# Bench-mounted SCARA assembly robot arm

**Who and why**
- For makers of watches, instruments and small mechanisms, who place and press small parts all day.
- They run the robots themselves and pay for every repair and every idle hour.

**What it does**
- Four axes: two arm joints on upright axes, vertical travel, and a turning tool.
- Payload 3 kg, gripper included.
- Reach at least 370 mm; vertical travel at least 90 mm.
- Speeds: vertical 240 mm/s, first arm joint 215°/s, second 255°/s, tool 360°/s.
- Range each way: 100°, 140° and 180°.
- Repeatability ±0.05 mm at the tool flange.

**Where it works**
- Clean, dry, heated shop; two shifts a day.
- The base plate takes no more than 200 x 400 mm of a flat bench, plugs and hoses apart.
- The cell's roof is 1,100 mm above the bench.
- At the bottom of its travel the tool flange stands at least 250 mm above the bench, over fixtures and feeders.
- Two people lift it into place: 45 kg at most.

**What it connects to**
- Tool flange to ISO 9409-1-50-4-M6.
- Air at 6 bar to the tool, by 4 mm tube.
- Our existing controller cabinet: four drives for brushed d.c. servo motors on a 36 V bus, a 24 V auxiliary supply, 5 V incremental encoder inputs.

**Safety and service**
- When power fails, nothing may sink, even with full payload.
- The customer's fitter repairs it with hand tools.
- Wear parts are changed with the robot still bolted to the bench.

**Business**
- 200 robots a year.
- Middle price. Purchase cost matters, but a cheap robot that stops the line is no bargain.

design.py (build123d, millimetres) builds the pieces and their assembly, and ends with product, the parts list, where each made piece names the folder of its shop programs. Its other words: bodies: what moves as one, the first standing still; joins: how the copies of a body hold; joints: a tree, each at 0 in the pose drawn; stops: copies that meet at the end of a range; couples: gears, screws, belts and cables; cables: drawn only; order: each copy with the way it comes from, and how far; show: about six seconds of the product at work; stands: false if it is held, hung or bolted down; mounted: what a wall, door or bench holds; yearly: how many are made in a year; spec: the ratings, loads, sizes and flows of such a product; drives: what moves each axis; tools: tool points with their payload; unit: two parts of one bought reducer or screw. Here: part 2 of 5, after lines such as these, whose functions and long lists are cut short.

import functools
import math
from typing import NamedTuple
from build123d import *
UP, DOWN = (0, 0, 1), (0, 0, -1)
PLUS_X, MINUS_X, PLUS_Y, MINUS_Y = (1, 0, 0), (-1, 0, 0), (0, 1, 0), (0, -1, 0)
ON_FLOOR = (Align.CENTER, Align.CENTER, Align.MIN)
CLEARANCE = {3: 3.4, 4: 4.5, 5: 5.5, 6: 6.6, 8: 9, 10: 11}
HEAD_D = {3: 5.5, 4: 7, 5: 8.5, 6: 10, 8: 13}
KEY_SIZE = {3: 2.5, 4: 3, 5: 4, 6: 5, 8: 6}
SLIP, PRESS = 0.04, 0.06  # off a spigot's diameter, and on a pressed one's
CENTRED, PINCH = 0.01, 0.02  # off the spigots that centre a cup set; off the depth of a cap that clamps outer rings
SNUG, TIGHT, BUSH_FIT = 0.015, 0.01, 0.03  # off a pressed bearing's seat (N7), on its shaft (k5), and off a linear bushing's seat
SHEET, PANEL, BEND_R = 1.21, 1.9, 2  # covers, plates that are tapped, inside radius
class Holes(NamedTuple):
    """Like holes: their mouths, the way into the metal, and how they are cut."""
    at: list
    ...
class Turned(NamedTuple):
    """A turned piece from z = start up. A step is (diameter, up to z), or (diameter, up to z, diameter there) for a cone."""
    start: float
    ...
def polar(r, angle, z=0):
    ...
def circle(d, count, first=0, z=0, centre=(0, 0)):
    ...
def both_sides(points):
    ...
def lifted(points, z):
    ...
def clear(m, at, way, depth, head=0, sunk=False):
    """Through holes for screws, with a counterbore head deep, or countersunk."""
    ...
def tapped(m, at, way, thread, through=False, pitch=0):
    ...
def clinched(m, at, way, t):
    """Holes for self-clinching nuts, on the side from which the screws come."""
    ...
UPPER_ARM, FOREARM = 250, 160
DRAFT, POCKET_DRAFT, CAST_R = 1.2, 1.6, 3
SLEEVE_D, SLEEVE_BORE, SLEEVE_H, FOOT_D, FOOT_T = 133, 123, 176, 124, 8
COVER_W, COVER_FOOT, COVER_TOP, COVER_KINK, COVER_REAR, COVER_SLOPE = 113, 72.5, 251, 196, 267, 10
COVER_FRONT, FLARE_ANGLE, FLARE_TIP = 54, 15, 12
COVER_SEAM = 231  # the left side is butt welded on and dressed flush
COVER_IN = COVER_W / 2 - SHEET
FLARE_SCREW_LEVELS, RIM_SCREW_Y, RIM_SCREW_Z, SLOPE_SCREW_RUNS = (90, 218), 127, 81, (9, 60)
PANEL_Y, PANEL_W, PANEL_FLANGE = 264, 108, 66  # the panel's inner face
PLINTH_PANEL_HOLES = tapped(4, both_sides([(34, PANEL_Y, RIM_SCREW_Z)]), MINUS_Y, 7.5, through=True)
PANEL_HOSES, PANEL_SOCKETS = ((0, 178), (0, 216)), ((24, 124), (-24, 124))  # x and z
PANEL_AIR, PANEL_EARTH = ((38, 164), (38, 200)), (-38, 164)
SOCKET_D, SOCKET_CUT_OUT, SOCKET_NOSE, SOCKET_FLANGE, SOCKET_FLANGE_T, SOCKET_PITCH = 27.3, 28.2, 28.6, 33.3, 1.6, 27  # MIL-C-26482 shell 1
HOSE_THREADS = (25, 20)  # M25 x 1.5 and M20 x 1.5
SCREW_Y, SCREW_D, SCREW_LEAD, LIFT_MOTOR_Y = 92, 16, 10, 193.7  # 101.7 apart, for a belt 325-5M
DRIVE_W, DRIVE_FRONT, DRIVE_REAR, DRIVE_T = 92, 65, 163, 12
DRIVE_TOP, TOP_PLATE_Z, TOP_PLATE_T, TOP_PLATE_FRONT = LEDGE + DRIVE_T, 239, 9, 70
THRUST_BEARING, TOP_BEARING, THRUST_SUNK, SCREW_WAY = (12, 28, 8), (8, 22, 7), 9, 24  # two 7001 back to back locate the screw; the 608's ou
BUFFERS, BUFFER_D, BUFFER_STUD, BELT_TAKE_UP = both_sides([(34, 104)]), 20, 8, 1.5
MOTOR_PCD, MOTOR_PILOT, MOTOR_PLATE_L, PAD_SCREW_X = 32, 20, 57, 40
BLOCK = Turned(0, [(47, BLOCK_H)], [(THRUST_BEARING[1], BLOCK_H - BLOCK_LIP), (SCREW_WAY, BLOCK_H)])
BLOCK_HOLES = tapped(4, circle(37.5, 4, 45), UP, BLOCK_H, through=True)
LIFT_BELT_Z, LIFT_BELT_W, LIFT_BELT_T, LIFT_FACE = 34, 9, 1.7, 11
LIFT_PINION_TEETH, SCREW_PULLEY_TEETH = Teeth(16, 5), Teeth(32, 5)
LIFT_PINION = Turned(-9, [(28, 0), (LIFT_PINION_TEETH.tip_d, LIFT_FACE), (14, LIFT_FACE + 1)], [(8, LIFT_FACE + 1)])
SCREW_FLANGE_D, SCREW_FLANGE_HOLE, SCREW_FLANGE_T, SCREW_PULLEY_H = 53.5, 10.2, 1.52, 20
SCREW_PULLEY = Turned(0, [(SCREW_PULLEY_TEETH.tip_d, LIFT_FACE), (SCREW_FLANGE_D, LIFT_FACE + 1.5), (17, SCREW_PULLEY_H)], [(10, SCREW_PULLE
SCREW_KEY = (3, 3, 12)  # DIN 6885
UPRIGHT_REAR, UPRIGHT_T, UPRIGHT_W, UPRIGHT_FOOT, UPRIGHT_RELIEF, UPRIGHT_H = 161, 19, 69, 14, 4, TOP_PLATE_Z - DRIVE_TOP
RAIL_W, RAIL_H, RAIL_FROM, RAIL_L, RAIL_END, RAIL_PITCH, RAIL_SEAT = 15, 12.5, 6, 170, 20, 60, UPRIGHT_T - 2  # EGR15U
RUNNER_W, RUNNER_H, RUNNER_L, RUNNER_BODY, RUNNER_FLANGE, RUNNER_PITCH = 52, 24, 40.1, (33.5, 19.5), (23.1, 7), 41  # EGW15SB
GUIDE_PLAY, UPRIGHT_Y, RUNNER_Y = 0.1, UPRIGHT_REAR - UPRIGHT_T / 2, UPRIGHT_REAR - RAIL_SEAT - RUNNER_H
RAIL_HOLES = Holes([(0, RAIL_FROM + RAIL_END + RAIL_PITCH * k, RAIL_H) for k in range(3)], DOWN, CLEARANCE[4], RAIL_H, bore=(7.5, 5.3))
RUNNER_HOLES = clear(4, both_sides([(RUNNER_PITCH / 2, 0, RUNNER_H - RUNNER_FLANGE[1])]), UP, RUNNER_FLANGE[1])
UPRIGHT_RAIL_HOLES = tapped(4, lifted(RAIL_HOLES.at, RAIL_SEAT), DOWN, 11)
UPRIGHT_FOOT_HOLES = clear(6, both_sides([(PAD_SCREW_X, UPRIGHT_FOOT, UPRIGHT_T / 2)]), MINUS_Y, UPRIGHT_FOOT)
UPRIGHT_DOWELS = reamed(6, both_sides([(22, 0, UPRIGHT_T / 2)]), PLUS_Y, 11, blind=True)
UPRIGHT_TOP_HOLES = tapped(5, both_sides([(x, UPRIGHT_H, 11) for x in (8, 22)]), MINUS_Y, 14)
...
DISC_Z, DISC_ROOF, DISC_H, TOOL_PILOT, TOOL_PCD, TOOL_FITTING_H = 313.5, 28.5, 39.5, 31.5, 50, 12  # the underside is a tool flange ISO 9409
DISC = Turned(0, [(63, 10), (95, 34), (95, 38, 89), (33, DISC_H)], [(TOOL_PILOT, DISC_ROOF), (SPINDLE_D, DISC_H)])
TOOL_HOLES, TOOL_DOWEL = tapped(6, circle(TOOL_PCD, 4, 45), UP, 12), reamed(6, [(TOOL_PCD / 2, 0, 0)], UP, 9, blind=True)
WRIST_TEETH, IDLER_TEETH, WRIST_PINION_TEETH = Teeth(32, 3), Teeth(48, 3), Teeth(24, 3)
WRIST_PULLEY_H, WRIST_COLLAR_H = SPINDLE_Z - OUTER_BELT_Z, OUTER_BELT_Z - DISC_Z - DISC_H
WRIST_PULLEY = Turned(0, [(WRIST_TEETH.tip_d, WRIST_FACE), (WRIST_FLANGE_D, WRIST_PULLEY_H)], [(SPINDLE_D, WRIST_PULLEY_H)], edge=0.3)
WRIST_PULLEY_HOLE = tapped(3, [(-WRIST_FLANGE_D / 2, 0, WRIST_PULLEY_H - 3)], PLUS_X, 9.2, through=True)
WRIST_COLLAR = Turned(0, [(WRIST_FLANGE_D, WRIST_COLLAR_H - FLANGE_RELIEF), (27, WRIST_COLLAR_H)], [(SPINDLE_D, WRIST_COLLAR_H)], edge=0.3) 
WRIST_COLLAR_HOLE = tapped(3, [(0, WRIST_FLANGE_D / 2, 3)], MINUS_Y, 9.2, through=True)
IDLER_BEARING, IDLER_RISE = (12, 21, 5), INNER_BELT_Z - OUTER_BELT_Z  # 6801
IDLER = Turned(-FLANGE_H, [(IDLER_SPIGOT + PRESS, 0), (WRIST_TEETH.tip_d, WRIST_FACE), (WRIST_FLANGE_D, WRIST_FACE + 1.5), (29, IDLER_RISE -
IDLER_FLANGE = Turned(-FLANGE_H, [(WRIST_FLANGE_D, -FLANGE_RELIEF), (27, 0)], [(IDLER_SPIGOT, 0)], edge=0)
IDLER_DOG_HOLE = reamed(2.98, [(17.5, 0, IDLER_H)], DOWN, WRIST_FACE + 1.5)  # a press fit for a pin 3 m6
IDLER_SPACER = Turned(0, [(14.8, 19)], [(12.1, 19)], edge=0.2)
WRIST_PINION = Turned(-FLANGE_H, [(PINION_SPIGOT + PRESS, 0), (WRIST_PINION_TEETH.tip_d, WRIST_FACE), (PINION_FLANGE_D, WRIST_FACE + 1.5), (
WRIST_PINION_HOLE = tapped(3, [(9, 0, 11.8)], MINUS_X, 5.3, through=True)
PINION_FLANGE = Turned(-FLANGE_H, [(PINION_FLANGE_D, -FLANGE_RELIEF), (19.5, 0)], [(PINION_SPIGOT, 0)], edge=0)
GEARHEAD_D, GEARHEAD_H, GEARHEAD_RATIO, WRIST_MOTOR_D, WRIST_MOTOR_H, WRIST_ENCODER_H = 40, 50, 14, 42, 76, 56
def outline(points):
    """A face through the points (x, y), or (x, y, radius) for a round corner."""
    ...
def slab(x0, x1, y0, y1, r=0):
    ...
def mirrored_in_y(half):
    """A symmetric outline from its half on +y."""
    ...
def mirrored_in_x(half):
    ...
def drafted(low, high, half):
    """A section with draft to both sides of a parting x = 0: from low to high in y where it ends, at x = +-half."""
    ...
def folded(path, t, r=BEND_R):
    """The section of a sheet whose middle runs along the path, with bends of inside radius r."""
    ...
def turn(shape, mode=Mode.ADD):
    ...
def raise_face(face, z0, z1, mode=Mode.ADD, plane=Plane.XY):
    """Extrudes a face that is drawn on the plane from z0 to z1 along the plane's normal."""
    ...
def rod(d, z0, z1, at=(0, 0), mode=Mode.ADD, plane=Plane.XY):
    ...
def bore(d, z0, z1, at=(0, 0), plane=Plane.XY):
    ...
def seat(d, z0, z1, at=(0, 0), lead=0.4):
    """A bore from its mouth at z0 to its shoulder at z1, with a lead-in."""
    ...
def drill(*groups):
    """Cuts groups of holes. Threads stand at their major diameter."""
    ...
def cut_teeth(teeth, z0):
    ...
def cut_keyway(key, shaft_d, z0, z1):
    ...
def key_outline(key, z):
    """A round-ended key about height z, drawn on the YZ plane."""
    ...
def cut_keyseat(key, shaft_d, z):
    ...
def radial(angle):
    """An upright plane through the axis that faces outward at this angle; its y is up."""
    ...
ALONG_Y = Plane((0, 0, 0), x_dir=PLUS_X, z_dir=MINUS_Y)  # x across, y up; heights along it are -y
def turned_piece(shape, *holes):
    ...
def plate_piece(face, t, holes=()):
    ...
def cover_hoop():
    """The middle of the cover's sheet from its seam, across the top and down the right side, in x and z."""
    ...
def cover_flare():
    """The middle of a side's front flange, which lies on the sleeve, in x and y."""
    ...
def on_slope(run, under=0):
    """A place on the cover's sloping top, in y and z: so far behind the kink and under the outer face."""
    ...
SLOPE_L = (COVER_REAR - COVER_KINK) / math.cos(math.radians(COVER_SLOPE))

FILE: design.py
SLOPE_DOWN = (0, -math.sin(math.radians(COVER_SLOPE)), -math.cos(math.radians(COVER_SLOPE)))
HOOP_REAR, SIDE_TOP, FLARE_TOP = COVER_KINK - 4, COVER_TOP - BEND_R - SHEET + 0.5, COVER_TOP - 5
SLOPE_HOLES = clear(3, [(0, *on_slope(run)) for run in SLOPE_SCREW_RUNS], SLOPE_DOWN, SHEET)


def cover_side_holes(side):
    angle = 90 - side * (90 - FLARE_ANGLE)
    return (
        clear(3, [polar(SLEEVE_D / 2 + SHEET, angle, z) for z in FLARE_SCREW_LEVELS], polar(-1, angle), SHEET),
        clear(3, [(side * COVER_W / 2, RIM_SCREW_Y, RIM_SCREW_Z)], (-side, 0, 0), SHEET),
    )


COVER_HOLES = [*cover_side_holes(1), *cover_side_holes(-1), SLOPE_HOLES]


def cover_slope():
    z = COVER_TOP - SHEET / 2
    return [(HOOP_REAR, z), (COVER_KINK - SHEET / 2 * math.tan(math.radians(COVER_SLOPE / 2)), z), on_slope(SLOPE_L, SHEET / 2)]


def cover_side():
    """A side behind the hoop, in y and z. Where two bends meet, the corner has an open relief"""
    return [(HOOP_REAR, COVER_FOOT), (COVER_REAR, COVER_FOOT), on_slope(SLOPE_L), on_slope((COVER_TOP - SIDE_TOP) / math.sin(math.radians(COVER_SLOPE))), (COVER_KINK, SIDE_TOP), (COVER_KINK, FLARE_TOP), (HOOP_REAR, FLARE_TOP)]


def add_cover_side(side):
    raise_face(outline(cover_side()), *sorted((side * COVER_IN, side * COVER_W / 2)), plane=Plane.YZ)
    raise_face(folded([(side * x, y) for x, y in cover_flare()], SHEET), COVER_FOOT, FLARE_TOP)
    drill(*cover_side_holes(side))


def make_rear_cover():
    with BuildPart() as cover:
        raise_face(folded(cover_hoop(), SHEET), -HOOP_REAR, -COVER_FRONT, plane=ALONG_Y)
        raise_face(folded(cover_slope(), SHEET), -COVER_W / 2 + BEND_R + SHEET, COVER_W / 2 - BEND_R - SHEET, plane=Plane.YZ)
        add_cover_side(1)
        raise_face(slab(-COVER_W / 2 + 5, COVER_W / 2 - 5, COVER_FRONT - 14, COVER_FRONT), COVER_TOP - SHEET, COVER_TOP)
        bore(SLEEVE_BORE + 1, COVER_TOP - SHEET, COVER_TOP)
        drill(SLOPE_HOLES)
    return cover.part


def make_cover_side():
    with BuildPart() as side:
        raise_face(slab(COVER_FRONT, HOOP_REAR, COVER_FOOT, COVER_SEAM), -COVER_W / 2, -COVER_IN, plane=Plane.YZ)
        add_cover_side(-1)
    return side.part


def panel_path():
    """The middle of the rear panel's sheet, in y and z; its flange lies under the cover's slope."""
    y, under = PANEL_Y + PANEL / 2, SHEET + PANEL / 2
    run = (y - on_slope(0, under)[0]) / math.cos(math.radians(COVER_SLOPE))
    return [(y, COVER_FOOT), on_slope(run, under), on_slope(run - PANEL_FLANGE, under)]


def panel_holes():
    """Cut holes in the rear panel: diameter, x, z."""
    return [
        *[(d + 0.4, *at) for d, at in zip(HOSE_THREADS, PANEL_HOSES)],
        *[(SOCKET_CUT_OUT, *at) for at in PANEL_SOCKETS],
        *[(12.4, *at) for at in PANEL_AIR],
        *[(CLEARANCE[4], x, z) for x, _, z in PLINTH_PANEL_HOLES.at],
    ]


PANEL_OUT = PANEL_Y + PANEL
SOCKET_HOLES = clinched(3, [(x + u * SOCKET_PITCH / 2, PANEL_OUT, z + v * SOCKET_PITCH / 2) for x, z in PANEL_SOCKETS for u in (1, -1) for v in (1, -1)], MINUS_Y, PANEL)
PANEL_EARTH_HOLE = clinched(4, [(PANEL_EARTH[0], PANEL_Y, PANEL_EARTH[1])], PLUS_Y, PANEL)
PANEL_SLOPE_HOLES = clinched(3, [(0, *on_slope(run, SHEET)) for run in SLOPE_SCREW_RUNS], SLOPE_DOWN, PANEL)


def make_rear_panel():
    with BuildPart() as panel:
        raise_face(folded(panel_path(), PANEL), -PANEL_W / 2, PANEL_W / 2, plane=Plane.YZ)
        for d, x, z in panel_holes():
            bore(d, -PANEL_OUT, -PANEL_Y, (x, z), ALONG_Y)
        drill(SOCKET_HOLES, PANEL_EARTH_HOLE, PANEL_SLOPE_HOLES)
    return panel.part


# ======== Lift drive

def drive_outline():
    return slab(-DRIVE_W / 2, DRIVE_W / 2, DRIVE_FRONT, DRIVE_REAR, 7)


def take_up_slot(at, d, along_y, each_way=BELT_TAKE_UP):
    """A slot in which a motor or roller slides to tension its belt."""
    dx, dy = (d / 2, d / 2 + each_way) if along_y else (d / 2 + each_way, d / 2)
    return slab(at[0] - dx, at[0] + dx, at[1] - dy, at[1] + dy, d / 2)


def gearhead_slots():
    return [take_up_slot((WRIST_MOTOR_X, 0), MOTOR_PILOT + 0.2, False), *[take_up_slot(at, CLEARANCE[4], False) for at in ARM_MOTOR_SLOTS]]


def make_drive_plate():
    with BuildPart() as plate:
        raise_face(drive_outline(), 0, DRIVE_T)
        bore(SCREW_WAY, 0, DRIVE_T, (0, SCREW_Y))
        seat(THRUST_BEARING[1], DRIVE_T, DRIVE_T - THRUST_SUNK, (0, SCREW_Y))
        drill(DRIVE_HOLES, DRIVE_UPRIGHT_HOLES, DRIVE_DOWELS, DRIVE_BLOCK_HOLES, DRIVE_BUFFER_HOLES)
    return plate.part


def motor_plate_outline():
    return slab(-DRIVE_W / 2, DRIVE_W / 2, -MOTOR_PLATE_L / 2, MOTOR_PLATE_L / 2, 3)


def motor_plate_slots():
    return [take_up_slot(at, CLEARANCE[6], True) for at in MOTOR_PLATE_SLOTS]


def make_motor_plate():
    with BuildPart() as plate:
        raise_face(motor_plate_outline(), 0, DRIVE_T)
        seat(MOTOR_PILOT, DRIVE_T, 0)
        for slot in motor_plate_slots():
            raise_face(slot, 0, DRIVE_T, Mode.SUBTRACT)
        drill(MOTOR_PLATE_HOLES, MOTOR_PLATE_EARTH_HOLE)
    return plate.part


def make_bearing_block():
    return turned_piece(BLOCK, BLOCK_HOLES)


def upright_outline():
    """A column on a wider foot, relieved where the heads of its screws bear."""
    w, r, foot = UPRIGHT_W / 2, UPRIGHT_RELIEF, UPRIGHT_FOOT
    return mirrored_in_x([(DRIVE_W / 2, 0), (DRIVE_W / 2, foot), (w - r, foot, r), (w - r, foot + 2 * r, r), (w, foot + 2 * r), (w, UPRIGHT_H)])


def rail_groove():
    w = (RAIL_W + GUIDE_PLAY) / 2
    return slab(-w, w, -RAIL_W, UPRIGHT_H + RAIL_W, 7)


def make_upright():
    with BuildPart() as upright:
        raise_face(upright_outline(), 0, UPRIGHT_T)
        raise_face(rail_groove(), RAIL_SEAT, UPRIGHT_T, Mode.SUBTRACT)
        drill(UPRIGHT_RAIL_HOLES, UPRIGHT_ACCESS_HOLES, UPRIGHT_SENSOR_HOLES, UPRIGHT_FOOT_HOLES, UPRIGHT_DOWELS, UPRIGHT_TOP_HOLES)
    return upright.part


def top_plate_outline():
    return mirrored_in_x([(24, TOP_PLATE_FRONT, 8), (DRIVE_W / 2, SCREW_Y, 8), (DRIVE_W / 2, UPRIGHT_REAR, 8)])


def make_top_plate():
    with BuildPart() as plate:
        raise_face(top_plate_outline(), 0, TOP_PLATE_T)
        seat(TOP_BEARING[1] + TIGHT, 0, TOP_PLATE_T, (0, SCREW_Y))
        drill(TOP_PLATE_HOLES, TOP_BUFFER_HOLES, TOP_NUT_HOLES)
    return plate.part


def make_lift_pinion():
    with BuildPart() as pulley:
        turn(LIFT_PINION)
        cut_teeth(LIFT_PINION_TEETH, 0)
        cut_keyway(MOTOR_KEY, MOTOR_SHAFT, LIFT_PINION.start, LIFT_PINION.inside[0][1])
    return pulley.part


def make_screw_pulley():
    with BuildPart() as pulley:
        turn(SCREW_PULLEY)
        cut_teeth(SCREW_PULLEY_TEETH, 0)
        cut_keyway(SCREW_KEY, SCREW_PULLEY.inside[0][0], 0, SCREW_PULLEY_H)
    return pulley.part


def make_screw_flange():
    return turned_piece(Turned(0, [(SCREW_FLANGE_D, SCREW_FLANGE_T)], [(SCREW_FLANGE_HOLE, SCREW_FLANGE_T)], edge=0))


# ======== Carriage

def bracket_tail_outline():
    w, neck = BRACKET_W / 2, BRACKET_NECK / 2
    return mirrored_in_x([(neck, 0), (neck, BRACKET_FRONT - 4, 8), (w, BRACKET_REAR - 40, 12), (w, BRACKET_REAR, 5)])


def bracket_block_outline():
    return (bracket_tail_outline() & slab(-BRACKET_W, BRACKET_W, BRACKET_FRONT, 2 * BRACKET_REAR)).face()


def runner_slot():
    w = (RUNNER_W + GUIDE_PLAY) / 2
    return slab(-w, w, RUNNER_Y, BRACKET_REAR)


def make_nut_bracket():
    with BuildPart() as bracket:
        rod(SKIRT_SEAT, 0, BRACKET_T)
        raise_face(bracket_tail_outline(), 0, BRACKET_T)
        raise_face(bracket_block_outline(), 0, BRACKET_H)
        fillet([e for e in bracket.edges().filter_by(Axis.Z) if abs(abs(e.center().X) - BRACKET_NECK / 2) < 0.01 and e.center().Y < SKIRT_SEAT / 2], 6.5)
        bore(POST_WAY, 0, BRACKET_T)
        seat(TUBE_SPIGOT, BRACKET_T, BRACKET_T - TUBE_SUNK)
        seat(NUT_WAY, BRACKET_H, 0, (0, SCREW_Y))
        raise_face(runner_slot(), 0, BRACKET_H, Mode.SUBTRACT)
        drill(BRACKET_TIE_HOLES, BRACKET_PIN_HOLES, BRACKET_NUT_HOLES, BRACKET_RUNNER_HOLES, *BRACKET_SKIRT_HOLES)
    return bracket.part


def make_carriage_tube():
    return turned_piece(TUBE, *TUBE_PIN_HOLES)


def make_carriage_ring():
    return turned_piece(RING, RING_TIE_HOLES, RING_HEAD_HOLES, RING_COLUMN_HOLES, RING_PIN_HOLES, NIPPLE_HOLE, RING_PLUG_HOLE)


SKIRT_H, SKIRT_NOTCH_H, SKIRT_NOTCH_ANGLE = SKIRT_TOP - SKIRT_FOOT, 12, 32  # the notch and the welded seam are at the back
SKIRT_HOLES = [clear(3, [polar(SKIRT_D / 2, a, SKIRT_SCREW_Z - SKIRT_FOOT)], polar(-1, a), SKIRT_T + 0.5) for a in SKIRT_SCREW_ANGLES]


def make_skirt():
    with BuildPart() as skirt:
        rod(SKIRT_D, 0, SKIRT_H)
        bore(SKIRT_D - 2 * SKIRT_T, 0, SKIRT_H)
        raise_face(mirrored_in_x([(0, 0), polar(SKIRT_D, 90 - SKIRT_NOTCH_ANGLE)[:2]]), 0, SKIRT_NOTCH_H, Mode.SUBTRACT)
        drill(*SKIRT_HOLES)
    return skirt.part


def window_outline():
    return slab(-WINDOW_W / 2, WINDOW_W / 2, WINDOW_SILL, WINDOW_SILL + WINDOW_H, WINDOW_R)


def make_column_head():
    with BuildPart() as head:
        turn(HEAD)
        for angle in range(0, 360, 90):
            raise_face(window_outline(), HEAD_BORE / 4, HEAD_OD, Mode.SUBTRACT, radial(angle))
        drill(HEAD_WINDOW_HOLES, HEAD_ACCESS_HOLES, HEAD_COLUMN_HOLES)
    return head.part


def add_bowl(top):
    """The bowl as cast, up to this height; its underside has draft from the parting x = 0."""
    r = BOWL_D / 2
    revolve(Plane.XZ * outline([(0, BOWL_FOOT - 1), (r, BOWL_FOOT - 1, BOWL_R), (r, top + 2), (0, top + 2)]), Axis.Z)
    raise_face(drafted(BOWL_FOOT + 0.5, top, r + 1), -BOWL_D, BOWL_D, Mode.INTERSECT, ALONG_Y)


def land_relief():
    """The room in front of the two lands, between barrel and bowl; it opens toward both sides, for draft."""
    r, slope = BOWL_D / 2 + 1, math.radians(LAND_ANGLE)
    y, more = (ARM_W / 2 + BUMPER_T - BUMPER_SUNK) / math.cos(slope), r * math.tan(math.radians(DRAFT))
    with BuildPart() as relief:
        raise_face(mirrored_in_x([(r, 0), (r, y + r * math.tan(slope)), (0, y)]), 0, YOKE_H)
        raise_face(mirrored_in_x([(0, LAND_FOOT + more), (r, LAND_FOOT), (r, BOWL_FOOT + 0.5), (0, BOWL_FOOT + 0.5 - more)]), -BOWL_D, BOWL_D, Mode.INTERSECT, ALONG_Y)
    return relief.part


def make_shoulder_bracket():
    with BuildPart() as yoke:
        add_bowl(YOKE_H + 1)
        rod(BARREL_D, 0, BARREL_H)
        raise_face(drafted(BACK_FRONT, BACK_Y, BACK_W / 2), 0, YOKE_H)
        raise_face(slab(-BOWL_D, BOWL_D, -BOWL_D, BOWL_D), YOKE_H, YOKE_H + 5, Mode.SUBTRACT)
        raise_face(slab(-BOWL_D, BOWL_D, BACK_Y, BOWL_D), 0, YOKE_H, Mode.SUBTRACT)
        add(land_relief(), mode=Mode.SUBTRACT)
        raise_face(slab(-BOWL_D, BOWL_D, 0, MOUTH_Y), BARREL_H, MOUTH_TOP, Mode.SUBTRACT)
        seat(HEAD_SPIGOT, 0, YOKE_ROOF)
        bore(LOWER_WAY, 0, BARREL_H)
        seat(SHOULDER_LOWER[1], BARREL_H, LOWER_SEAT)
        bore(UPPER_WAY, MOUTH_TOP, YOKE_H)
        seat(SHOULDER_UPPER[1], YOKE_H, UPPER_SEAT)
        drill(YOKE_CAP_HOLES, YOKE_COLUMN_HOLES, YOKE_STACK_HOLES, YOKE_PIN_HOLE, YOKE_BOX_HOLES, YOKE_BOARD_HOLES, YOKE_SENSOR_HOLE, YOKE_EARTH_HOLE)
    return yoke.part


def make_bearing_cap():
    return turned_piece(CAP, CAP_HOLES, CAP_PLUG_HOLE)


# ======== Junction box

BOX_SIDE_X, BOX_BEND = (BACK_W - BOX_T) / 2, BEND_R + BOX_T
BOX_FLOOR_ANGLE = math.degrees(math.atan2(BOX_KINK - BOX_FOOT, BOX_REAR - BACK_Y))
BOX_WALL_FOOT, BOX_WALL_TOP, BOX_LIP_FROM, BOX_LIP_TO = BOX_KINK + 4, BOX_TOP - 12, BACK_Y + BOX_BEND + 1, BOX_REAR - BOX_BEND - 2
BOX_SCREW_HOLES = clear(4, [(x, BACK_Y + BOX_T, YOKE_Z + z) for x, _, z in YOKE_BOX_HOLES.at], MINUS_Y, BOX_T)
BOX_LID_HOLES = clinched(3, both_sides([(LID_SCREW_X, y, BOX_TOP) for y in LID_SCREW_YS]), DOWN, BOX_T)


def on_side(holes, side):
    return holes._replace(at=[p for p in holes.at if p[0] * side > 0])


def box_rear_holes():
    """Cut holes in the box's rear wall, for the hoses and for a driver: diameter, x, z."""
    return [*[(d + 0.4, 0, z) for d, z in zip(HOSE_THREADS, BOX_HOSE_LEVELS)], *[(5, x, z) for x, _, z in BOX_SCREW_HOLES.at]]


def box_spine():
    """The middle of the rear wall and the sloping floor, in y and z."""
    lean = BOX_T / 2 / math.cos(math.radians(BOX_FLOOR_ANGLE))
    rise = math.tan(math.radians(BOX_FLOOR_ANGLE))
    return [(BOX_REAR - BOX_T / 2, BOX_TOP), (BOX_REAR - BOX_T / 2, BOX_KINK + lean - BOX_T / 2 * rise), (BACK_Y + 1, BOX_FOOT + lean + rise)]


def box_side():
    """A side wall, in y and z. Its three bends end in open reliefs"""
    rear, front, top = BOX_REAR - BOX_BEND, BACK_Y + BOX_BEND, BOX_TOP - BOX_BEND
    rise = math.tan(math.radians(BOX_FLOOR_ANGLE))
    return [(rear, BOX_KINK - BOX_BEND * rise), (rear, top), (front, top), (front, BOX_FLANGE_FOOT - 2), (BACK_Y, BOX_FLANGE_FOOT - 2), (BACK_Y, BOX_FOOT)]


def add_box_side(side):
    """A side wall with its front flange and its lip for the lids."""
    x, front, top = side * BOX_SIDE_X, BACK_Y + BOX_T / 2, BOX_TOP - BOX_T / 2
    raise_face(outline(box_side()), x - BOX_T / 2, x + BOX_T / 2, plane=Plane.YZ)
    raise_face(folded([(x, front + 10), (x, front), (side * (BACK_W / 2 - BOX_FLANGE), front)], BOX_T), BOX_FLANGE_FOOT, BOX_FLANGE_TOP)
    raise_face(folded([(x, top - 4), (x, top), (side * (BACK_W / 2 - BOX_LIP), top)], BOX_T), -BOX_LIP_TO, -BOX_LIP_FROM, plane=ALONG_Y)
    drill(on_side(BOX_SCREW_HOLES, side), on_side(BOX_LID_HOLES, side))


def make_junction_box():
    x, rear = BOX_SIDE_X, BOX_REAR - BOX_T / 2
    with BuildPart() as box:
        raise_face(folded(box_spine(), BOX_T), -BACK_W / 2 + BOX_BEND, BACK_W / 2 - BOX_BEND, plane=Plane.YZ)
        raise_face(folded([(-x, BOX_SEAM), (-x, rear), (x, rear), (x, BOX_SEAM)], BOX_T), BOX_WALL_FOOT, BOX_WALL_TOP)
        add_box_side(1)
        for d, x, z in box_rear_holes():
            bore(d, -BOX_REAR, -BOX_REAR + BOX_T, (x, z), ALONG_Y)
    return box.part


def make_box_side():
    with BuildPart() as side:
        add_box_side(-1)
        raise_face(slab(-BACK_W, 0, BOX_SEAM, BOX_REAR), BOX_WALL_FOOT, BOX_WALL_TOP, Mode.SUBTRACT)
    return side.part


def lid(front):
    """The outline and holes of the junction box's front or rear lid."""
    y0, y1 = (BACK_Y - 5, LID_SPLIT - 0.25) if front else (LID_SPLIT + 0.25, BOX_REAR)
    holes = [(CLEARANCE[3], x, y) for x, y, _ in BOX_LID_HOLES.at if y0 < y < y1]
    return slab(-BACK_W / 2, BACK_W / 2, y0, y1, 1), holes + [(LEAD_HOLE_D, *LEAD_HOLE) if front else (HOSE_THREADS[0] + 0.4, 0, RISER_Y)]


def make_lid(front):
    face, holes = lid(front)
    return plate_piece(face, LID_T, holes)


def make_riser():
    return turned_piece(Turned(0, [(RISER_D, RISER_L)], [(RISER_D - 2 * RISER_WALL, RISER_L)], edge=0))


def riser_slit():
    w, length = ARM_RISER_SLIT
    return slab(-w / 2, w / 2, -w, length, w / 2)


def make_arm_riser():
    with BuildPart() as riser:
        turn(ARM_RISER)
        raise_face(riser_slit(), 0, ARM_RISER_D, Mode.SUBTRACT, Plane.YZ)
    return riser.part


def make_sensor_board():
    return plate_piece(slab(-BOARD_W / 2, BOARD_W / 2, -BOARD_H / 2, BOARD_H / 2), BOARD_T, [(3.2, 0, side * BOARD_HOLE_PITCH / 2) for side in (1, -1)])


# ======== Joint drives

def housing_shape(s):
    """The shoulder's has a pilot in the bearing's seat. The elbow's sits over its bearings and clamps their outer rings; its seal goes in from below."""
    top, seal_bore = s.height - NIP, (s.seal[1], seal_z(s) + s.seal[2])
    chamber = [(s.bore, spline_z(s)), (s.spline_d, top)]
    if s.bearing_top > 0:
        return Turned(0, [(s.body_d, top)], [(s.bearing[1], s.bearing_top - PINCH), seal_bore, (s.seal[0] + 4, s.height - s.cup_l - 3), *chamber])
    return Turned(s.bearing_top + FLOAT, [(s.bearing[1] - CENTRED, 0), (s.flange_d, s.flange_t), (s.body_d, top)], [(s.bearing[1] - 6, seal_z(s)), seal_bore, *chamber])


def seal_z(s):
    return max(s.bearing_top, 0) + 2


def spline_z(s):
    return s.height + PILOT_H - s.spline_t

def housing_holes(s):
    """The holes in the feet, the pin's, and those that the circular spline is screwed to."""
    m, pcd, first = s.ring_screws
    return (
        clear(4, circle(*s.feet), UP, s.flange_t),
        YOKE_PIN_HOLE._replace(at=[(s.feet[0] / 2, 0, 0)], way=UP),
        tapped(m, circle(pcd, SPLINE_SCREWS, first, spline_z(s)), DOWN, 2 * m + 2),
    )


def key_holes(s):
    """Where the wall stands over the feet's screws, a straight key reaches them through it"""
    top = s.height - NIP
    return [clear(4, circle(*s.feet, top), DOWN, top - s.flat_top)] if s.feet[0] < s.body_d else []


def flat_angles(s):
    return [s.feet[2] + 360 * k / s.feet[1] for k in range(s.feet[1])]


def make_housing(s, *holes):
    with BuildPart() as housing:
        turn(housing_shape(s))
        for angle in flat_angles(s):
            raise_face(slab(-s.body_d / 2, s.body_d / 2, s.flange_t, s.flat_top), s.flat_at, s.flange_d, Mode.SUBTRACT, radial(angle))
        drill(*housing_holes(s), *key_holes(s), *holes)
    return housing.part


def spacer_ring_shape(s):
    return Turned(0, [(s.body_d, SPACER_RING_H)], [(s.spline_d, PILOT_H), (s.ring_bore, SPACER_RING_H)], edge=0.3)


def spacer_ring_holes(s):
    """Holes for the spline's screws, for the adapter's, and for the plug through which the cup set is greased."""
    (m, pcd, first), (m2, pcd2, count, first2, _) = s.ring_screws, s.adapter_screws
    return (
        clear(m, circle(pcd, SPLINE_SCREWS, first, SPACER_RING_H), DOWN, SPACER_RING_H, head=m + 1),
        tapped(m2, circle(pcd2, count, first2, SPACER_RING_H), DOWN, 9),
        tapped(6, [polar(s.body_d / 2, s.plug_angle, 8)], polar(-1, s.plug_angle), (s.body_d - s.ring_bore) / 2 + 0.3, through=True),
    )


def make_spacer_ring(s):
    return turned_piece(spacer_ring_shape(s), *spacer_ring_holes(s))


def adapter_shape(s):
    return Turned(-PILOT_H, [(s.ring_bore - SLIP, 0), (s.body_d, s.adapter_rim), (s.body_d, s.adapter_h, s.adapter_top)], [(MOTOR_PILOT, s.adapter_h)])


def adapter_holes(s):
    """Holes for the screws into the spacer ring, and for those into the motor."""
    m, pcd, count, first, grip = s.adapter_screws
    return (
        clear(m, circle(pcd, count, first, s.adapter_h), DOWN, s.adapter_h, head=s.adapter_h - grip),
        clear(4, circle(MOTOR_PCD, 4, 45 + s.motor_turn, -PILOT_H), UP, s.adapter_h + PILOT_H, head=s.adapter_h + PILOT_H - 8),
    )


def make_adapter(s):
    return turned_piece(adapter_shape(s), *adapter_holes(s))


def cup_holes(s):
    """The tapped holes in a joint shaft's flange."""
    m, pcd, count = s.cup_screws
    return tapped(m, circle(pcd, count, 30, s.height - s.cup_l - s.bearing_top), DOWN, 2.5 * m)


def make_shoulder_shaft():
    with BuildPart() as shaft:
        turn(SHOULDER_SHAFT)
        cut_keyseat(SHOULDER_KEY, SHOULDER_LOWER[0], SHOULDER_KEY_Z)
        drill(cup_holes(SHOULDER))
    return shaft.part


def flag_outline():
    """What is milled from the -y half of the elbow shaft's head. Its edge at -x passes the sensor when the arm is straight."""
    r, w = FLAG_D / 2 - FLAG_STEP + 4, 8
    return SlotArc(Edge.make_three_point_arc(*[polar(r, a) for a in (190, 270, 350)]), w, mode=Mode.PRIVATE).face()


def make_elbow_shaft():
    flag = flag_outline()
    with BuildPart() as shaft:
        turn(ELBOW_SHAFT)
        cut_keyseat(ELBOW_KEY, ELBOW_LOWER[0], ELBOW_KEY_Z)
        raise_face(flag, FLAG_FOOT, FLAG_TOP, Mode.SUBTRACT)
        drill(cup_holes(ELBOW), ELBOW_SHAFT_HOLE)
    return shaft.part


def make_shoulder_spacer():
    return turned_piece(SHOULDER_SPACER)


# ======== Upper arm

def arm_outline():
    w, c = ARM_W / 2, ARM_CORNER
    return mirrored_in_y([(ARM_ROOT, w - c), (ARM_ROOT + c, w), (UPPER_ARM + w, w, w)])


def arm_pocket_outline():
    w = ARM_POCKET_W / 2
    return mirrored_in_y([(WRIST_MOTOR_X - w - BELT_TAKE_UP, w, w), (ARM_POCKET_TAPER, w, 20), (*ARM_POCKET_END, 7)])


def arm_pad_outline():
    return slab(PAD_FROM, PAD_TO, -HOOD_IN, HOOD_IN)


def fork_gap():
    """The room between the tines; it opens a little toward both sides, for draft."""
    w, draft = ELBOW_BOSS / 2 + 1, math.tan(math.radians(DRAFT))
    (x0, y0), (x1, y1), tip = FORK_NOSE
    with BuildPart() as gap:
        raise_face(mirrored_in_y([(UPPER_ARM + w, w), (x0 - (w - y0) * (x1 - x0) / (y0 - y1), w), (x1, y1, 5), tip]), 0, ARM_H)
        across = [(0, LOWER_TINE), (w, LOWER_TINE - w * draft), (w, UPPER_TINE + w * draft), (0, UPPER_TINE)]
        raise_face(mirrored_in_x(across), 0, UPPER_ARM + w, Mode.INTERSECT, Plane.YZ)
    return gap.part


def make_upper_arm():
    elbow = (UPPER_ARM, 0)
    with BuildPart() as arm:
        raise_face(arm_outline(), 0, ARM_H)
        rod(ELBOW_BOSS, UPPER_TINE, ARM_H, elbow)
        raise_face(arm_pad_outline(), ARM_H, ARM_H + PAD_H)
        add(fork_gap(), mode=Mode.SUBTRACT)
        raise_face(arm_pocket_outline(), ARM_FLOOR, ARM_H + PAD_H, Mode.SUBTRACT)
        for slot in gearhead_slots():
            raise_face(slot, 0, ARM_FLOOR, Mode.SUBTRACT)
        seat(SHOULDER_LOWER[0], ARM_H, 0)
        cut_keyway(SHOULDER_KEY, SHOULDER_LOWER[0], 0, ARM_H)
        raise_face(slab(ARM_ROOT, 0, -SLIT / 2, SLIT / 2), 0, ARM_H, Mode.SUBTRACT)
        bore(ELBOW_UPPER_WAY, UPPER_TINE - 1, ARM_H, elbow)
        seat(ELBOW_UPPER[1], ARM_H, ELBOW_SHIM_SEAT, elbow)
        bore(ELBOW_LOWER_WAY, 0, LOWER_TINE, elbow)
        seat(ELBOW_LOWER[1] - SNUG, LOWER_TINE, ELBOW_LOWER_SEAT, elbow, TINE_LEAD)
        drill(*ARM_BUMPER_HOLES, ARM_CLAMP_HOLES, ARM_CLAMP_THREADS, *ARM_HOOD_HOLES, ARM_GUARD_HOLES, ARM_CABLE_HOLE, ARM_EARTH_HOLE, ARM_VANE_HOLES, ARM_FLAT_SENSOR_HOLES, ARM_STACK_HOLES, ARM_PIN_HOLE)
    return arm.part


def vane_outline():
    return (slab(VANE_FROM, VANE_TO, -2 * VANE_R, -ARM_W / 2) & Face(Wire.make_circle(VANE_R))).face()


def make_home_vane():
    with BuildPart() as vane:
        raise_face(vane_outline(), 0, VANE_H)
        drill(VANE_HOLES)
    return vane.part


HOOD_HOLES = [clear(3, [(x, side * ARM_W / 2, z) for xs, z in ((HOOD_LOW_SCREWS, HOOD_LOW_Z), (HOOD_HIGH_SCREWS, HOOD_HIGH_Z)) for x in xs], (0, -side, 0), SHEET) for side in (1, -1)]


def make_hood():
    w = ARM_W / 2
    with BuildPart() as hood:
        raise_face(mirrored_in_y([(HOOD_AXIS - w, w, w), (HOOD_FRONT, w)]), 0, HOOD_H)
        raise_face(mirrored_in_y([(HOOD_AXIS - HOOD_IN, HOOD_IN, HOOD_IN), (HOOD_FRONT, HOOD_IN)]), 0, HOOD_H, Mode.SUBTRACT)
        drill(*HOOD_HOLES)
    return hood.part


def make_hood_top():
    with BuildPart() as top:
        raise_face(slab(HOOD_TOP_REAR, HOOD_FRONT, -HOOD_IN, HOOD_IN), 0, HOOD_TOP_T)
        for x, r, end in zip((WRIST_MOTOR_X, UPPER_ARM), HOOD_TOP_GAPS, HOOD_TOP_NOTCHES):
            bore(2 * r, 0, HOOD_TOP_T, (x, 0))
            raise_face(slab(*sorted((x, end)), -NOTCH_W / 2, NOTCH_W / 2, 4), 0, HOOD_TOP_T, Mode.SUBTRACT)
        drill(CONDUIT_HOLE, *HOOD_TOP_HOLES)
    return top.part


def name_plate_outline():
    length, height, _, r = NAME_PLATE
    return slab(-length / 2, length / 2, -height / 2, height / 2, r)


def make_name_plate():
    return plate_piece(name_plate_outline(), NAME_PLATE[2])


GUARD_FLOOR, GUARD_GAP, GUARD_END, GUARD_BEND = -GUARD_POST - GUARD_T, 0.5, 56, BEND_R + GUARD_T
GUARD_WRAP = 88  # each side wall is rolled this far round the idler
GUARD_HOLES = clear(4, lifted(ARM_GUARD_HOLES.at, GUARD_FLOOR), UP, GUARD_T)
GUARD_KEY_HOLES = Holes(lifted(ARM_MOTOR_SLOTS, GUARD_FLOOR), UP, 8, GUARD_T)  # the inner belt is tensioned with the guard on


def guard_floor():
    """Half the belt guard's floor; its nose clears the outer belt when the elbow folds."""
    w = ARM_W / 2 - GUARD_BEND
    return [(GUARD_END + GUARD_BEND, w), (GUARD_KNEE, w), (GUARD_NOSE, 5)]


def make_belt_guard():
    w, floor = ARM_W / 2, GUARD_FLOOR + GUARD_T / 2
    with BuildPart() as guard:
        raise_face(mirrored_in_y(guard_floor()), GUARD_FLOOR, -GUARD_POST)
        raise_face(folded([(GUARD_END + 10, floor), (GUARD_END + GUARD_T / 2, floor), (GUARD_END + GUARD_T / 2, -GUARD_GAP)], GUARD_T), GUARD_BEND - w, w - GUARD_BEND, plane=ALONG_Y)
        for side in (1, -1):
            y = side * (w - GUARD_T / 2)
            raise_face(folded([(0, floor), (y, floor), (y, -GUARD_GAP)], GUARD_T), GUARD_END + GUARD_BEND + 2, GUARD_KNEE, plane=Plane.YZ)
            wall = outline([(GUARD_REAR, GUARD_FLOOR + GUARD_BEND), (GUARD_KNEE, GUARD_FLOOR + GUARD_BEND), (GUARD_KNEE, -GUARD_STEP), (UPPER_ARM, -GUARD_STEP), (UPPER_ARM, -GUARD_GAP), (GUARD_REAR, -GUARD_GAP)])
            raise_face(wall, -y - GUARD_T / 2, -y + GUARD_T / 2, plane=ALONG_Y)
            end = Pos(UPPER_ARM, 0) * (Plane.YZ * slab(y - GUARD_T / 2, y + GUARD_T / 2, -GUARD_STEP, -GUARD_GAP))
            revolve(end, Axis((UPPER_ARM, 0, 0), (0, 0, -side)), GUARD_WRAP)
        drill(GUARD_HOLES, GUARD_KEY_HOLES)
    return guard.part


# ======== Forearm and wrist

def forearm_outline():
    w, hub, (x0, x1) = FOREARM_W / 2, FOREARM_HUB_W / 2, FOREARM_HUB_END
    return mirrored_in_y([(FOREARM_TAIL, hub, hub), (x0, hub), (x1, w, 8), (FOREARM_TIP, w)])


def make_forearm():
    with BuildPart() as forearm:
        raise_face(forearm_outline(), 0, FOREARM_H)
        seat(ELBOW_LOWER[0], FOREARM_H, 0)
        cut_keyway(ELBOW_KEY, ELBOW_LOWER[0], 0, FOREARM_H)
        raise_face(slab(FOREARM_TAIL, 0, -SLIT / 2, SLIT / 2), 0, FOREARM_H, Mode.SUBTRACT)
        drill(*FOREARM_BUMPER_HOLES, FOREARM_CLAMP_HOLE, FOREARM_CLAMP_THREAD, FOREARM_BAR_HOLES, FOREARM_DOWELS)
    return forearm.part


def wrist_bar_outline():
    w, flare = BLOCK_W / 2, (BLOCK_W - BAR_W) / 2
    return mirrored_in_y([(BAR_FROM, BAR_W / 2 - BAR_CORNER), (BAR_FROM + BAR_CORNER, BAR_W / 2), (BLOCK_FROM - 2 * flare, BAR_W / 2, 8), (BLOCK_FROM, w), (BLOCK_TO - 6, w), (BLOCK_TO, BLOCK_NOSE / 2)])


def make_wrist_bar():
    with BuildPart() as bar:
        raise_face(wrist_bar_outline(), 0, BAR_T)
        seat(QUILL_D, BAR_T, 0, (FOREARM, 0))
        drill(BAR_HOLES, BAR_DOWELS, BAR_TENSIONER_HOLE)
    return bar.part


def make_spindle_sleeve():
    return turned_piece(QUILL)


def make_spindle():
    with BuildPart() as spindle:
        turn(SPINDLE)
        cut_keyseat(SPINDLE_KEY, SPINDLE_D, SPINDLE_KEY_Z)
        drill(*SPINDLE_HOLES)
    return spindle.part


def make_spindle_nut():
    with BuildPart() as nut:
        turn(SPINDLE_NUT)
        for angle in (0, 180):
            raise_face(slab(-10, 10, 3, 7), SPINDLE_NUT_FLATS / 2, 11, Mode.SUBTRACT, radial(angle))
        drill(SPINDLE_NUT_HOLE)
    return nut.part


def make_tool_disc():
    with BuildPart() as disc:
        turn(DISC)
        cut_keyway(SPINDLE_KEY, SPINDLE_D, DISC_ROOF, DISC_H)
        drill(TOOL_HOLES, TOOL_DOWEL)
    return disc.part


def make_wrist_collar():
    with BuildPart() as collar:
        turn(WRIST_COLLAR)
        cut_keyway(SPINDLE_KEY, SPINDLE_D, 0, WRIST_COLLAR_H)
        drill(WRIST_COLLAR_HOLE)
    return collar.part


def make_wrist_pulley():
    with BuildPart() as pulley:
        turn(WRIST_PULLEY)
        cut_teeth(WRIST_TEETH, 0)
        cut_keyway(SPINDLE_KEY, SPINDLE_D, 0, WRIST_PULLEY_H)
        drill(WRIST_PULLEY_HOLE)
    return pulley.part


def make_idler_pulley():
    with BuildPart() as pulley:
        turn(IDLER)
        cut_teeth(WRIST_TEETH, 0)
        cut_teeth(IDLER_TEETH, IDLER_RISE)
        drill(IDLER_DOG_HOLE)
    return pulley.part


def make_idler_flange():
    return turned_piece(IDLER_FLANGE)


def make_idler_spacer():
    return turned_piece(IDLER_SPACER)


def make_wrist_pinion():
    with BuildPart() as pulley:
        turn(WRIST_PINION)
        cut_teeth(WRIST_PINION_TEETH, 0)
        drill(WRIST_PINION_HOLE)
    return pulley.part


def make_pinion_flange():
    return turned_piece(PINION_FLANGE)


def tensioner_outline():
    return slab(-TENSIONER_W / 2, TENSIONER_W / 2, -9, TENSIONER_Y + 5, 1)


def tensioner_slot():
    return take_up_slot((0, 0), CLEARANCE[4], True, TENSIONER_TAKE_UP)


def make_tensioner():
    with BuildPart() as block:
        raise_face(tensioner_outline(), 0, TENSIONER_T)
        raise_face(tensioner_slot(), 0, TENSIONER_T, Mode.SUBTRACT)
        drill(TENSIONER_HOLE)
    return block.part


def make_roller_post():
    with BuildPart() as post:
        turn(ROLLER_POST)
        for angle in (0, 180):
            raise_face(slab(-4, 4, -ROLLER_POST_GRIP, 0), ROLLER_POST_FLATS / 2, 4, Mode.SUBTRACT, radial(angle))
        drill(ROLLER_POST_HOLE, ROLLER_POST_SEAT)
    return post.part


# ======== Bought parts

def hexagon(across, z0, z1, mode=Mode.ADD):
    raise_face(outline([p[:2] for p in circle(across / math.cos(math.pi / 6), 6)]), z0, z1, mode)


@functools.cache
def make_screw(standard, m, length):
    """ISO 4762 cap, ISO 7045 pan, ISO 7380 button, ISO 10642 countersunk and ISO 4026 set screws, and threaded rod."""
    r, tip = m / 2, min(0.12 * m, 0.6)
    head = {
        "ISO4762": [(r, 0), (HEAD_D[m] / 2, 0), (HEAD_D[m] / 2, 0.9 * m), (HEAD_D[m] / 2 - 0.1 * m, m), (0, m)],
        "ISO7045": [(r, 0), (0.93 * m, 0), (0.93 * m, 0.8 * m, 0.45 * m), (0, 0.8 * m)],
        "ISO7380": [(r, 0), (0.95 * m, 0), (0.95 * m, 0.55 * m, 0.5 * m), (0, 0.55 * m)],
        "ISO10642": [(r, -0.62 * m - 0.05), (1.12 * m, -0.05), (0, -0.05)],
        "ISO4026": [(r, 0), (0, 0)],
        "ROD": [(r, 0), (0, 0)],
    }[standard]
    top = head[-1][1]
    with BuildPart() as screw:
        revolve(Plane.XZ * outline([(0, -length), (r - tip, -length), (r, tip - length), *head]), Axis.Z)
        if standard == "ISO7045":
            for w, h in ((0.45 * m, 0.1 * m), (0.1 * m, 0.45 * m)):
                raise_face(slab(-w, w, -h, h), top - 0.45 * m, top, Mode.SUBTRACT)
        elif standard != "ROD":
            hexagon({"ISO4762": KEY_SIZE[m], "ISO4026": m / 2}.get(standard, 0.62 * m), top - 0.5 * m, top, Mode.SUBTRACT)
    return screw.part


def make_nut(m, across, height):
    with BuildPart() as nut:
        hexagon(across, 0, height)
        bore(m, 0, height)
    return nut.part


def make_ring(bore_d, d, width, edge=0.3):
    """Bushings, seals, washers, pins and the rings of bearings."""
    return turned_piece(Turned(0, [(d, width)], [(bore_d, width)] if bore_d else (), edge=edge))


def bearing_split(size):
    return round(size[0] + 0.32 * (size[1] - size[0]), 1)


def make_inner_ring(size):
    return make_ring(size[0], bearing_split(size), size[2])


def make_outer_ring(size):
    return make_ring(bearing_split(size) + 0.2, size[1], size[2])


def make_key(key):
    with BuildPart() as part:
        raise_face(key_outline((key[0] - 0.02, key[1], key[2] - 0.2), 0), 0, key[1], plane=Plane.YZ)
    return part.part


def make_slotted_nut(shape):
    """A self-locking bearing nut."""
    with BuildPart() as nut:
        turn(shape)
        with PolarLocations(shape.outside[0][0] / 2, 4):
            Box(4, 4, shape.inside[0][1], align=ON_FLOOR, mode=Mode.SUBTRACT)
    return nut.part


def make_belt(wheels, t, width):
    """A closed belt round wheels (x, y, radius), anticlockwise; a radius below 0 presses on its back. Its teeth are left off."""
    normals = [math.atan2(b[1] - a[1], b[0] - a[0]) - math.acos((a[2] - b[2]) / math.dist(a[:2], b[:2])) for a, b in zip(wheels, [*wheels[1:], wheels[0]])]

    def loop(extra):
        arcs = []
        for (x, y, r), a, b in zip(wheels, [normals[-1], *normals], normals):
            sweep = (b - a) % math.tau if r > 0 else -((a - b) % math.tau)
            arcs.append([Vector(x + (r + extra) * math.cos(a + f * sweep), y + (r + extra) * math.sin(a + f * sweep)) for f in (0, 0.5, 1)])
        return Face(Wire([*[Edge.make_three_point_arc(*arc) for arc in arcs], *[Edge.make_line(a[2], b[0]) for a, b in zip(arcs, [*arcs[1:], arcs[0]])]]))

    with BuildPart() as belt:
        raise_face(loop(t), 0, width)
        raise_face(loop(0), 0, width, Mode.SUBTRACT)
    return belt.part


SCREW_PULLEY_Z, SCREW_THRUST_Z = LIFT_BELT_Z - 1, DRIVE_TOP - THRUST_SUNK
SCREW_SHOULDER, SCREW_KEY_Z = SCREW_THRUST_Z + 2 * THRUST_BEARING[2], SCREW_PULLEY_Z + 10
NUT_HOLES = clear(5, circle(NUT_PCD, 4, 45) + circle(NUT_PCD, 2, 90), UP, NUT_FLANGE_T)
SCREW_END = SCREW_PULLEY_Z - 8.5


def make_ball_screw():
    with BuildPart() as screw:
        turn(Turned(SCREW_END, [(10, SCREW_THRUST_Z + 1), (THRUST_BEARING[0], SCREW_SHOULDER), (SCREW_D, TOP_PLATE_Z - 3), (12, TOP_PLATE_Z), (TOP_BEARING[0] + TIGHT / 2, TOP_PLATE_Z + TOP_BEARING[2])]))
        cut_keyseat(SCREW_KEY, 10, SCREW_KEY_Z)
    return screw.part


def make_ball_nut():
    with BuildPart() as nut:
        turn(Turned(NUT_FLANGE_T - NUT_L, [(NUT_D, 0), (NUT_FLANGE, NUT_FLANGE_T)], [(SCREW_D + 0.1, NUT_FLANGE_T)]))
        raise_face(slab(-NUT_FLATS / 2, NUT_FLATS / 2, -NUT_FLANGE, NUT_FLANGE), -NUT_L, NUT_L, Mode.INTERSECT)
        drill(NUT_HOLES)
    return nut.part


def rail_section(grow=0):
    w, waist = RAIL_W / 2 + grow, RAIL_W / 2 - 1.5 + grow
    return mirrored_in_x([(w, 0), (w, 4.5), (waist, 6), (waist, 8), (w, 9.5), (w, RAIL_H + grow)])


def make_rail():
    with BuildPart() as rail:
        raise_face(rail_section(), -RAIL_FROM - RAIL_L, -RAIL_FROM, plane=ALONG_Y)
        drill(RAIL_HOLES)
    return rail.part


def make_runner():
    (w, h), (length, t) = RUNNER_BODY, RUNNER_FLANGE
    with BuildPart() as runner:
        raise_face(slab(-w / 2, w / 2, -RUNNER_L / 2, RUNNER_L / 2, 1), RUNNER_H - h, RUNNER_H - 0.5)
        raise_face(slab(-RUNNER_W / 2, RUNNER_W / 2, -length / 2, length / 2, 1), RUNNER_H - t, RUNNER_H)
        raise_face(rail_section(0.03), -RUNNER_L, RUNNER_L, Mode.SUBTRACT, ALONG_Y)
        drill(RUNNER_HOLES)
    return runner.part


def make_buffer(height):
    return turned_piece(Turned(-BUFFER_STUD, [(6, 0), (BUFFER_D, height)], edge=0.6))


def make_circular_spline(s):
    m, pcd, first = s.ring_screws
    return turned_piece(Turned(0, [(s.spline_d - CENTRED, s.spline_t)], [(s.cup_d + 0.2, s.spline_t)]), clear(m, circle(pcd, SPLINE_SCREWS, first), UP, s.spline_t))


def cup_screw_holes(s):
    return clear(s.cup_screws[0], lifted(cup_holes(s).at, BOSS_T), DOWN, BOSS_T)


def make_flexspline(s):
    r, wall = s.cup_d / 2, 0.6
    with BuildPart() as cup:
        turn(Turned(0, [(s.boss_d, BOSS_T)], [(s.pilot_d, BOSS_T)]))
        revolve(Plane.XZ * folded([(s.boss_d / 2 - 1, 2.5), (r - wall / 2, 2.5), (r - wall / 2, s.cup_l)], wall), Axis.Z)
        drill(cup_screw_holes(s))
    return cup.part


def generator_foot(s):
    return PILOT_H + 1 - s.spline_t


def make_wave_generator(s):
    """From the top of the housing: the oval plug with its bearing, and the keyed hub, which floats in an Oldham coupling."""
    with BuildPart() as generator:
        turn(Turned(generator_foot(s), [(s.cup_d - 1.3, 0), (18, GENERATOR_HUB)], [(MOTOR_SHAFT, GENERATOR_HUB)]))
        cut_keyway(MOTOR_KEY, MOTOR_SHAFT, generator_foot(s), GENERATOR_HUB)
    return generator.part


MOTOR_FACE_HOLES = tapped(4, circle(MOTOR_PCD, 4, 45), UP, 9.5)
SHAFT_FLAT, SHAFT_END_HOLE = MOTOR_SHAFT / 2 - 0.5, tapped(3, [(0, 0, -MOTOR_SHAFT_L)], UP, 10)
BRAKE_DISC_T = 5.9


def encoder_holes(z, angle=90, depth=8):
    return tapped(3, circle(ENCODER_PCD, 2, angle, z), DOWN, depth)


def make_motor_bell(s):
    return turned_piece(Turned(-PILOT_H, [(MOTOR_PILOT - SLIP, 0), (MOTOR_D, s.bell_h)], [(MOTOR_JOURNAL + 0.06, s.bell_h)]), MOTOR_FACE_HOLES._replace(depth=10, blind=False))


def make_motor_case(s):
    return make_ring(38, MOTOR_D, s.case_h, 0)


def make_brush_holder():
    with BuildPart() as holder:
        turn(Turned(0, [(MOTOR_D, 26), (MOTOR_D, 30, ENCODER_D), (ENCODER_D, BRUSH_H)], [(38, 8), (22, 28), (ENCODER_SHAFT + 0.06, BRUSH_H)]))
        for angle in range(45, 360, 90):
            rod(15, 22, 29, (0, BRUSH_CAP_Z), plane=radial(angle))
            rod(13, 29, 34, (0, BRUSH_CAP_Z), plane=radial(angle))
            raise_face(slab(-7, 7, BRUSH_CAP_Z - 0.5, BRUSH_CAP_Z + 0.5), 33, 34, Mode.SUBTRACT, radial(angle))
        drill(encoder_holes(BRUSH_H))
    return holder.part


def make_rotor(s, brake=0):
    """Keyed shaft with its shoulder, armature, commutator and the tail for brake and encoder."""
    step, top = GENERATOR_HUB - SPACER_RING_H - s.adapter_h, s.bell_h + s.case_h
    with BuildPart() as rotor:
        turn(Turned(-MOTOR_SHAFT_L, [(MOTOR_SHAFT, step), (MOTOR_JOURNAL, s.bell_h + 1), (37, top + 5), (18, top + 26), (ENCODER_SHAFT, top + BRUSH_H + brake + 18)], edge=0.2))
        cut_keyseat(MOTOR_KEY, MOTOR_SHAFT, MOTOR_KEY_Z)
        if brake:
            cut_keyseat(BRAKE_KEY, ENCODER_SHAFT, top + BRUSH_H + BRAKE_DISC_Z + DISC_SCREW_Z)
        drill(SHAFT_END_HOLE)
    return rotor.part


def encoder_screw_holes(height):
    """The body's holes for its two mounting screws and for the cover's two."""
    top = height - ENCODER_WALL
    return clear(3, circle(ENCODER_PCD, 2, 90, top), DOWN, top, head=top - 6), tapped(3, circle(ENCODER_PCD - 4, 2, 0, top), DOWN, 6)


def make_encoder(height, lead_angle):
    with BuildPart() as encoder:
        rod(ENCODER_D - 2 * ENCODER_WALL - 0.1, 0, height - ENCODER_WALL)
        bore(34, 0, height - 14)
        bore(4, 0, ENCODER_D, (0, CODE_DISC_Z + DISC_SCREW_Z), radial(0))
        bore(5.5, 18, ENCODER_D, (0, height - LEAD_DROP), radial(lead_angle))
        drill(*encoder_screw_holes(height))
    return encoder.part


def make_encoder_cover(height, lead_angle):
    with BuildPart() as cover:
        turn(Turned(0, [(ENCODER_D, height)], rounds=((ENCODER_D, height, 1.5),)))
        bore(ENCODER_D - 2 * ENCODER_WALL, 0, height - ENCODER_WALL)
        bore(LEAD_GROMMET, 18, ENCODER_D, (0, height - LEAD_DROP), radial(lead_angle))
        drill(clear(3, lifted(encoder_screw_holes(height)[1].at, height), DOWN, ENCODER_WALL))
    return cover.part


def make_lead_grommet():
    return turned_piece(Turned(-ENCODER_WALL, [(LEAD_GROMMET - 0.05, 0), (10, 1.5)], [(5, 1.5)]))


def disc_screw_hole(d, angle=0):
    """For the set screw of a code disc or brake disc, whose hub has this diameter."""
    return tapped(3, [polar(d / 2, angle, DISC_SCREW_Z)], polar(-1, angle), (d - ENCODER_SHAFT) / 2 + 0.5, through=True)


def make_code_disc():
    return turned_piece(Turned(0, [(CODE_HUB_D, 8), (32, 9)], [(ENCODER_SHAFT + 0.02, 9)], edge=0), disc_screw_hole(CODE_HUB_D))


def make_brake_disc():
    """Its key carries the braking torque; the set screw, opposite, only keeps its height."""
    with BuildPart() as disc:
        turn(Turned(0, [(BRAKE_DISC_D, BRAKE_DISC_T)], [(ENCODER_SHAFT + 0.02, BRAKE_DISC_T)], edge=0.3))
        cut_keyway(BRAKE_KEY, ENCODER_SHAFT, 0, BRAKE_DISC_T)
        drill(disc_screw_hole(BRAKE_DISC_D, 180))
    return disc.part


BRAKE_SCREW_HOLES = clear(3, circle(ENCODER_PCD, 2, 90, BRAKE_H), DOWN, BRAKE_H, head=11)
BRAKE_ENCODER_HOLES, WRIST_ENCODER_HOLES = encoder_holes(BRAKE_H, 0), encoder_holes(WRIST_MOTOR_H, 0, 6)


def make_brake():
    with BuildPart() as brake:
        turn(Turned(0, [(MOTOR_D, BRAKE_H)], [(BRAKE_DISC_D + 0.2, 8), (12, BRAKE_H)]))
        bore(4, 0, MOTOR_D, (0, BRAKE_DISC_Z + DISC_SCREW_Z), radial(180))
        drill(BRAKE_SCREW_HOLES, BRAKE_ENCODER_HOLES)
    return brake.part


def make_gearhead():
    return turned_piece(Turned(-PILOT_H, [(MOTOR_PILOT - SLIP, 0), (GEARHEAD_D, GEARHEAD_H)], [(MOTOR_SHAFT + 0.06, 14), (32, GEARHEAD_H)]), MOTOR_FACE_HOLES)


def make_gearhead_output():
    with BuildPart() as output:
        turn(Turned(-25.5, [(MOTOR_SHAFT, 14.2), (31, 40)]))
        raise_face(slab(SHAFT_FLAT, MOTOR_SHAFT, -MOTOR_SHAFT, MOTOR_SHAFT), -30, -9.5, Mode.SUBTRACT)
    return output.part


def make_wrist_motor():
    shape = Turned(0, [(WRIST_MOTOR_D, WRIST_MOTOR_H - 10), (ENCODER_D, WRIST_MOTOR_H)], [(ENCODER_SHAFT + 0.06, 6), (29, WRIST_MOTOR_H - 12), (ENCODER_SHAFT + 0.06, WRIST_MOTOR_H)])
    return turned_piece(shape, WRIST_ENCODER_HOLES)

def make_wrist_rotor():
    return turned_piece(Turned(-9.5, [(ENCODER_SHAFT, 7), (28, 50), (14, WRIST_MOTOR_H - 13), (ENCODER_SHAFT, WRIST_MOTOR_H + 18)]))


SENSOR_L, FLAT_SENSOR_T = 30, 5.5
FLAT_SENSOR_HOLES = clear(3, [(x - ARM_FLAT_SENSOR_HOLES.at[0][0], 0, 0) for x, _, _ in ARM_FLAT_SENSOR_HOLES.at], UP, FLAT_SENSOR_T)


def make_flat_sensor():
    with BuildPart() as sensor:
        raise_face(slab(-4, 22, -5, 5, 1), 0, FLAT_SENSOR_T)
        drill(FLAT_SENSOR_HOLES)
    return sensor.part


def make_spacer(m, across, length):
    """A hexagon spacer with a stud below and a thread above."""
    with BuildPart() as spacer:
        hexagon(across, 0, length)
        rod(m, -6, 0)
        drill(tapped(m, [(0, 0, length)], DOWN, min(length - 2.5, 8))._replace(blind=False))
    return spacer.part


CLAMP_HOLE = clear(4, [(-17.5, 5, 16.5)], MINUS_Y, 4)
CLAMP_THREAD = tapped(4, [(-17.5, -1, 16.5)], MINUS_Y, 6, through=True)
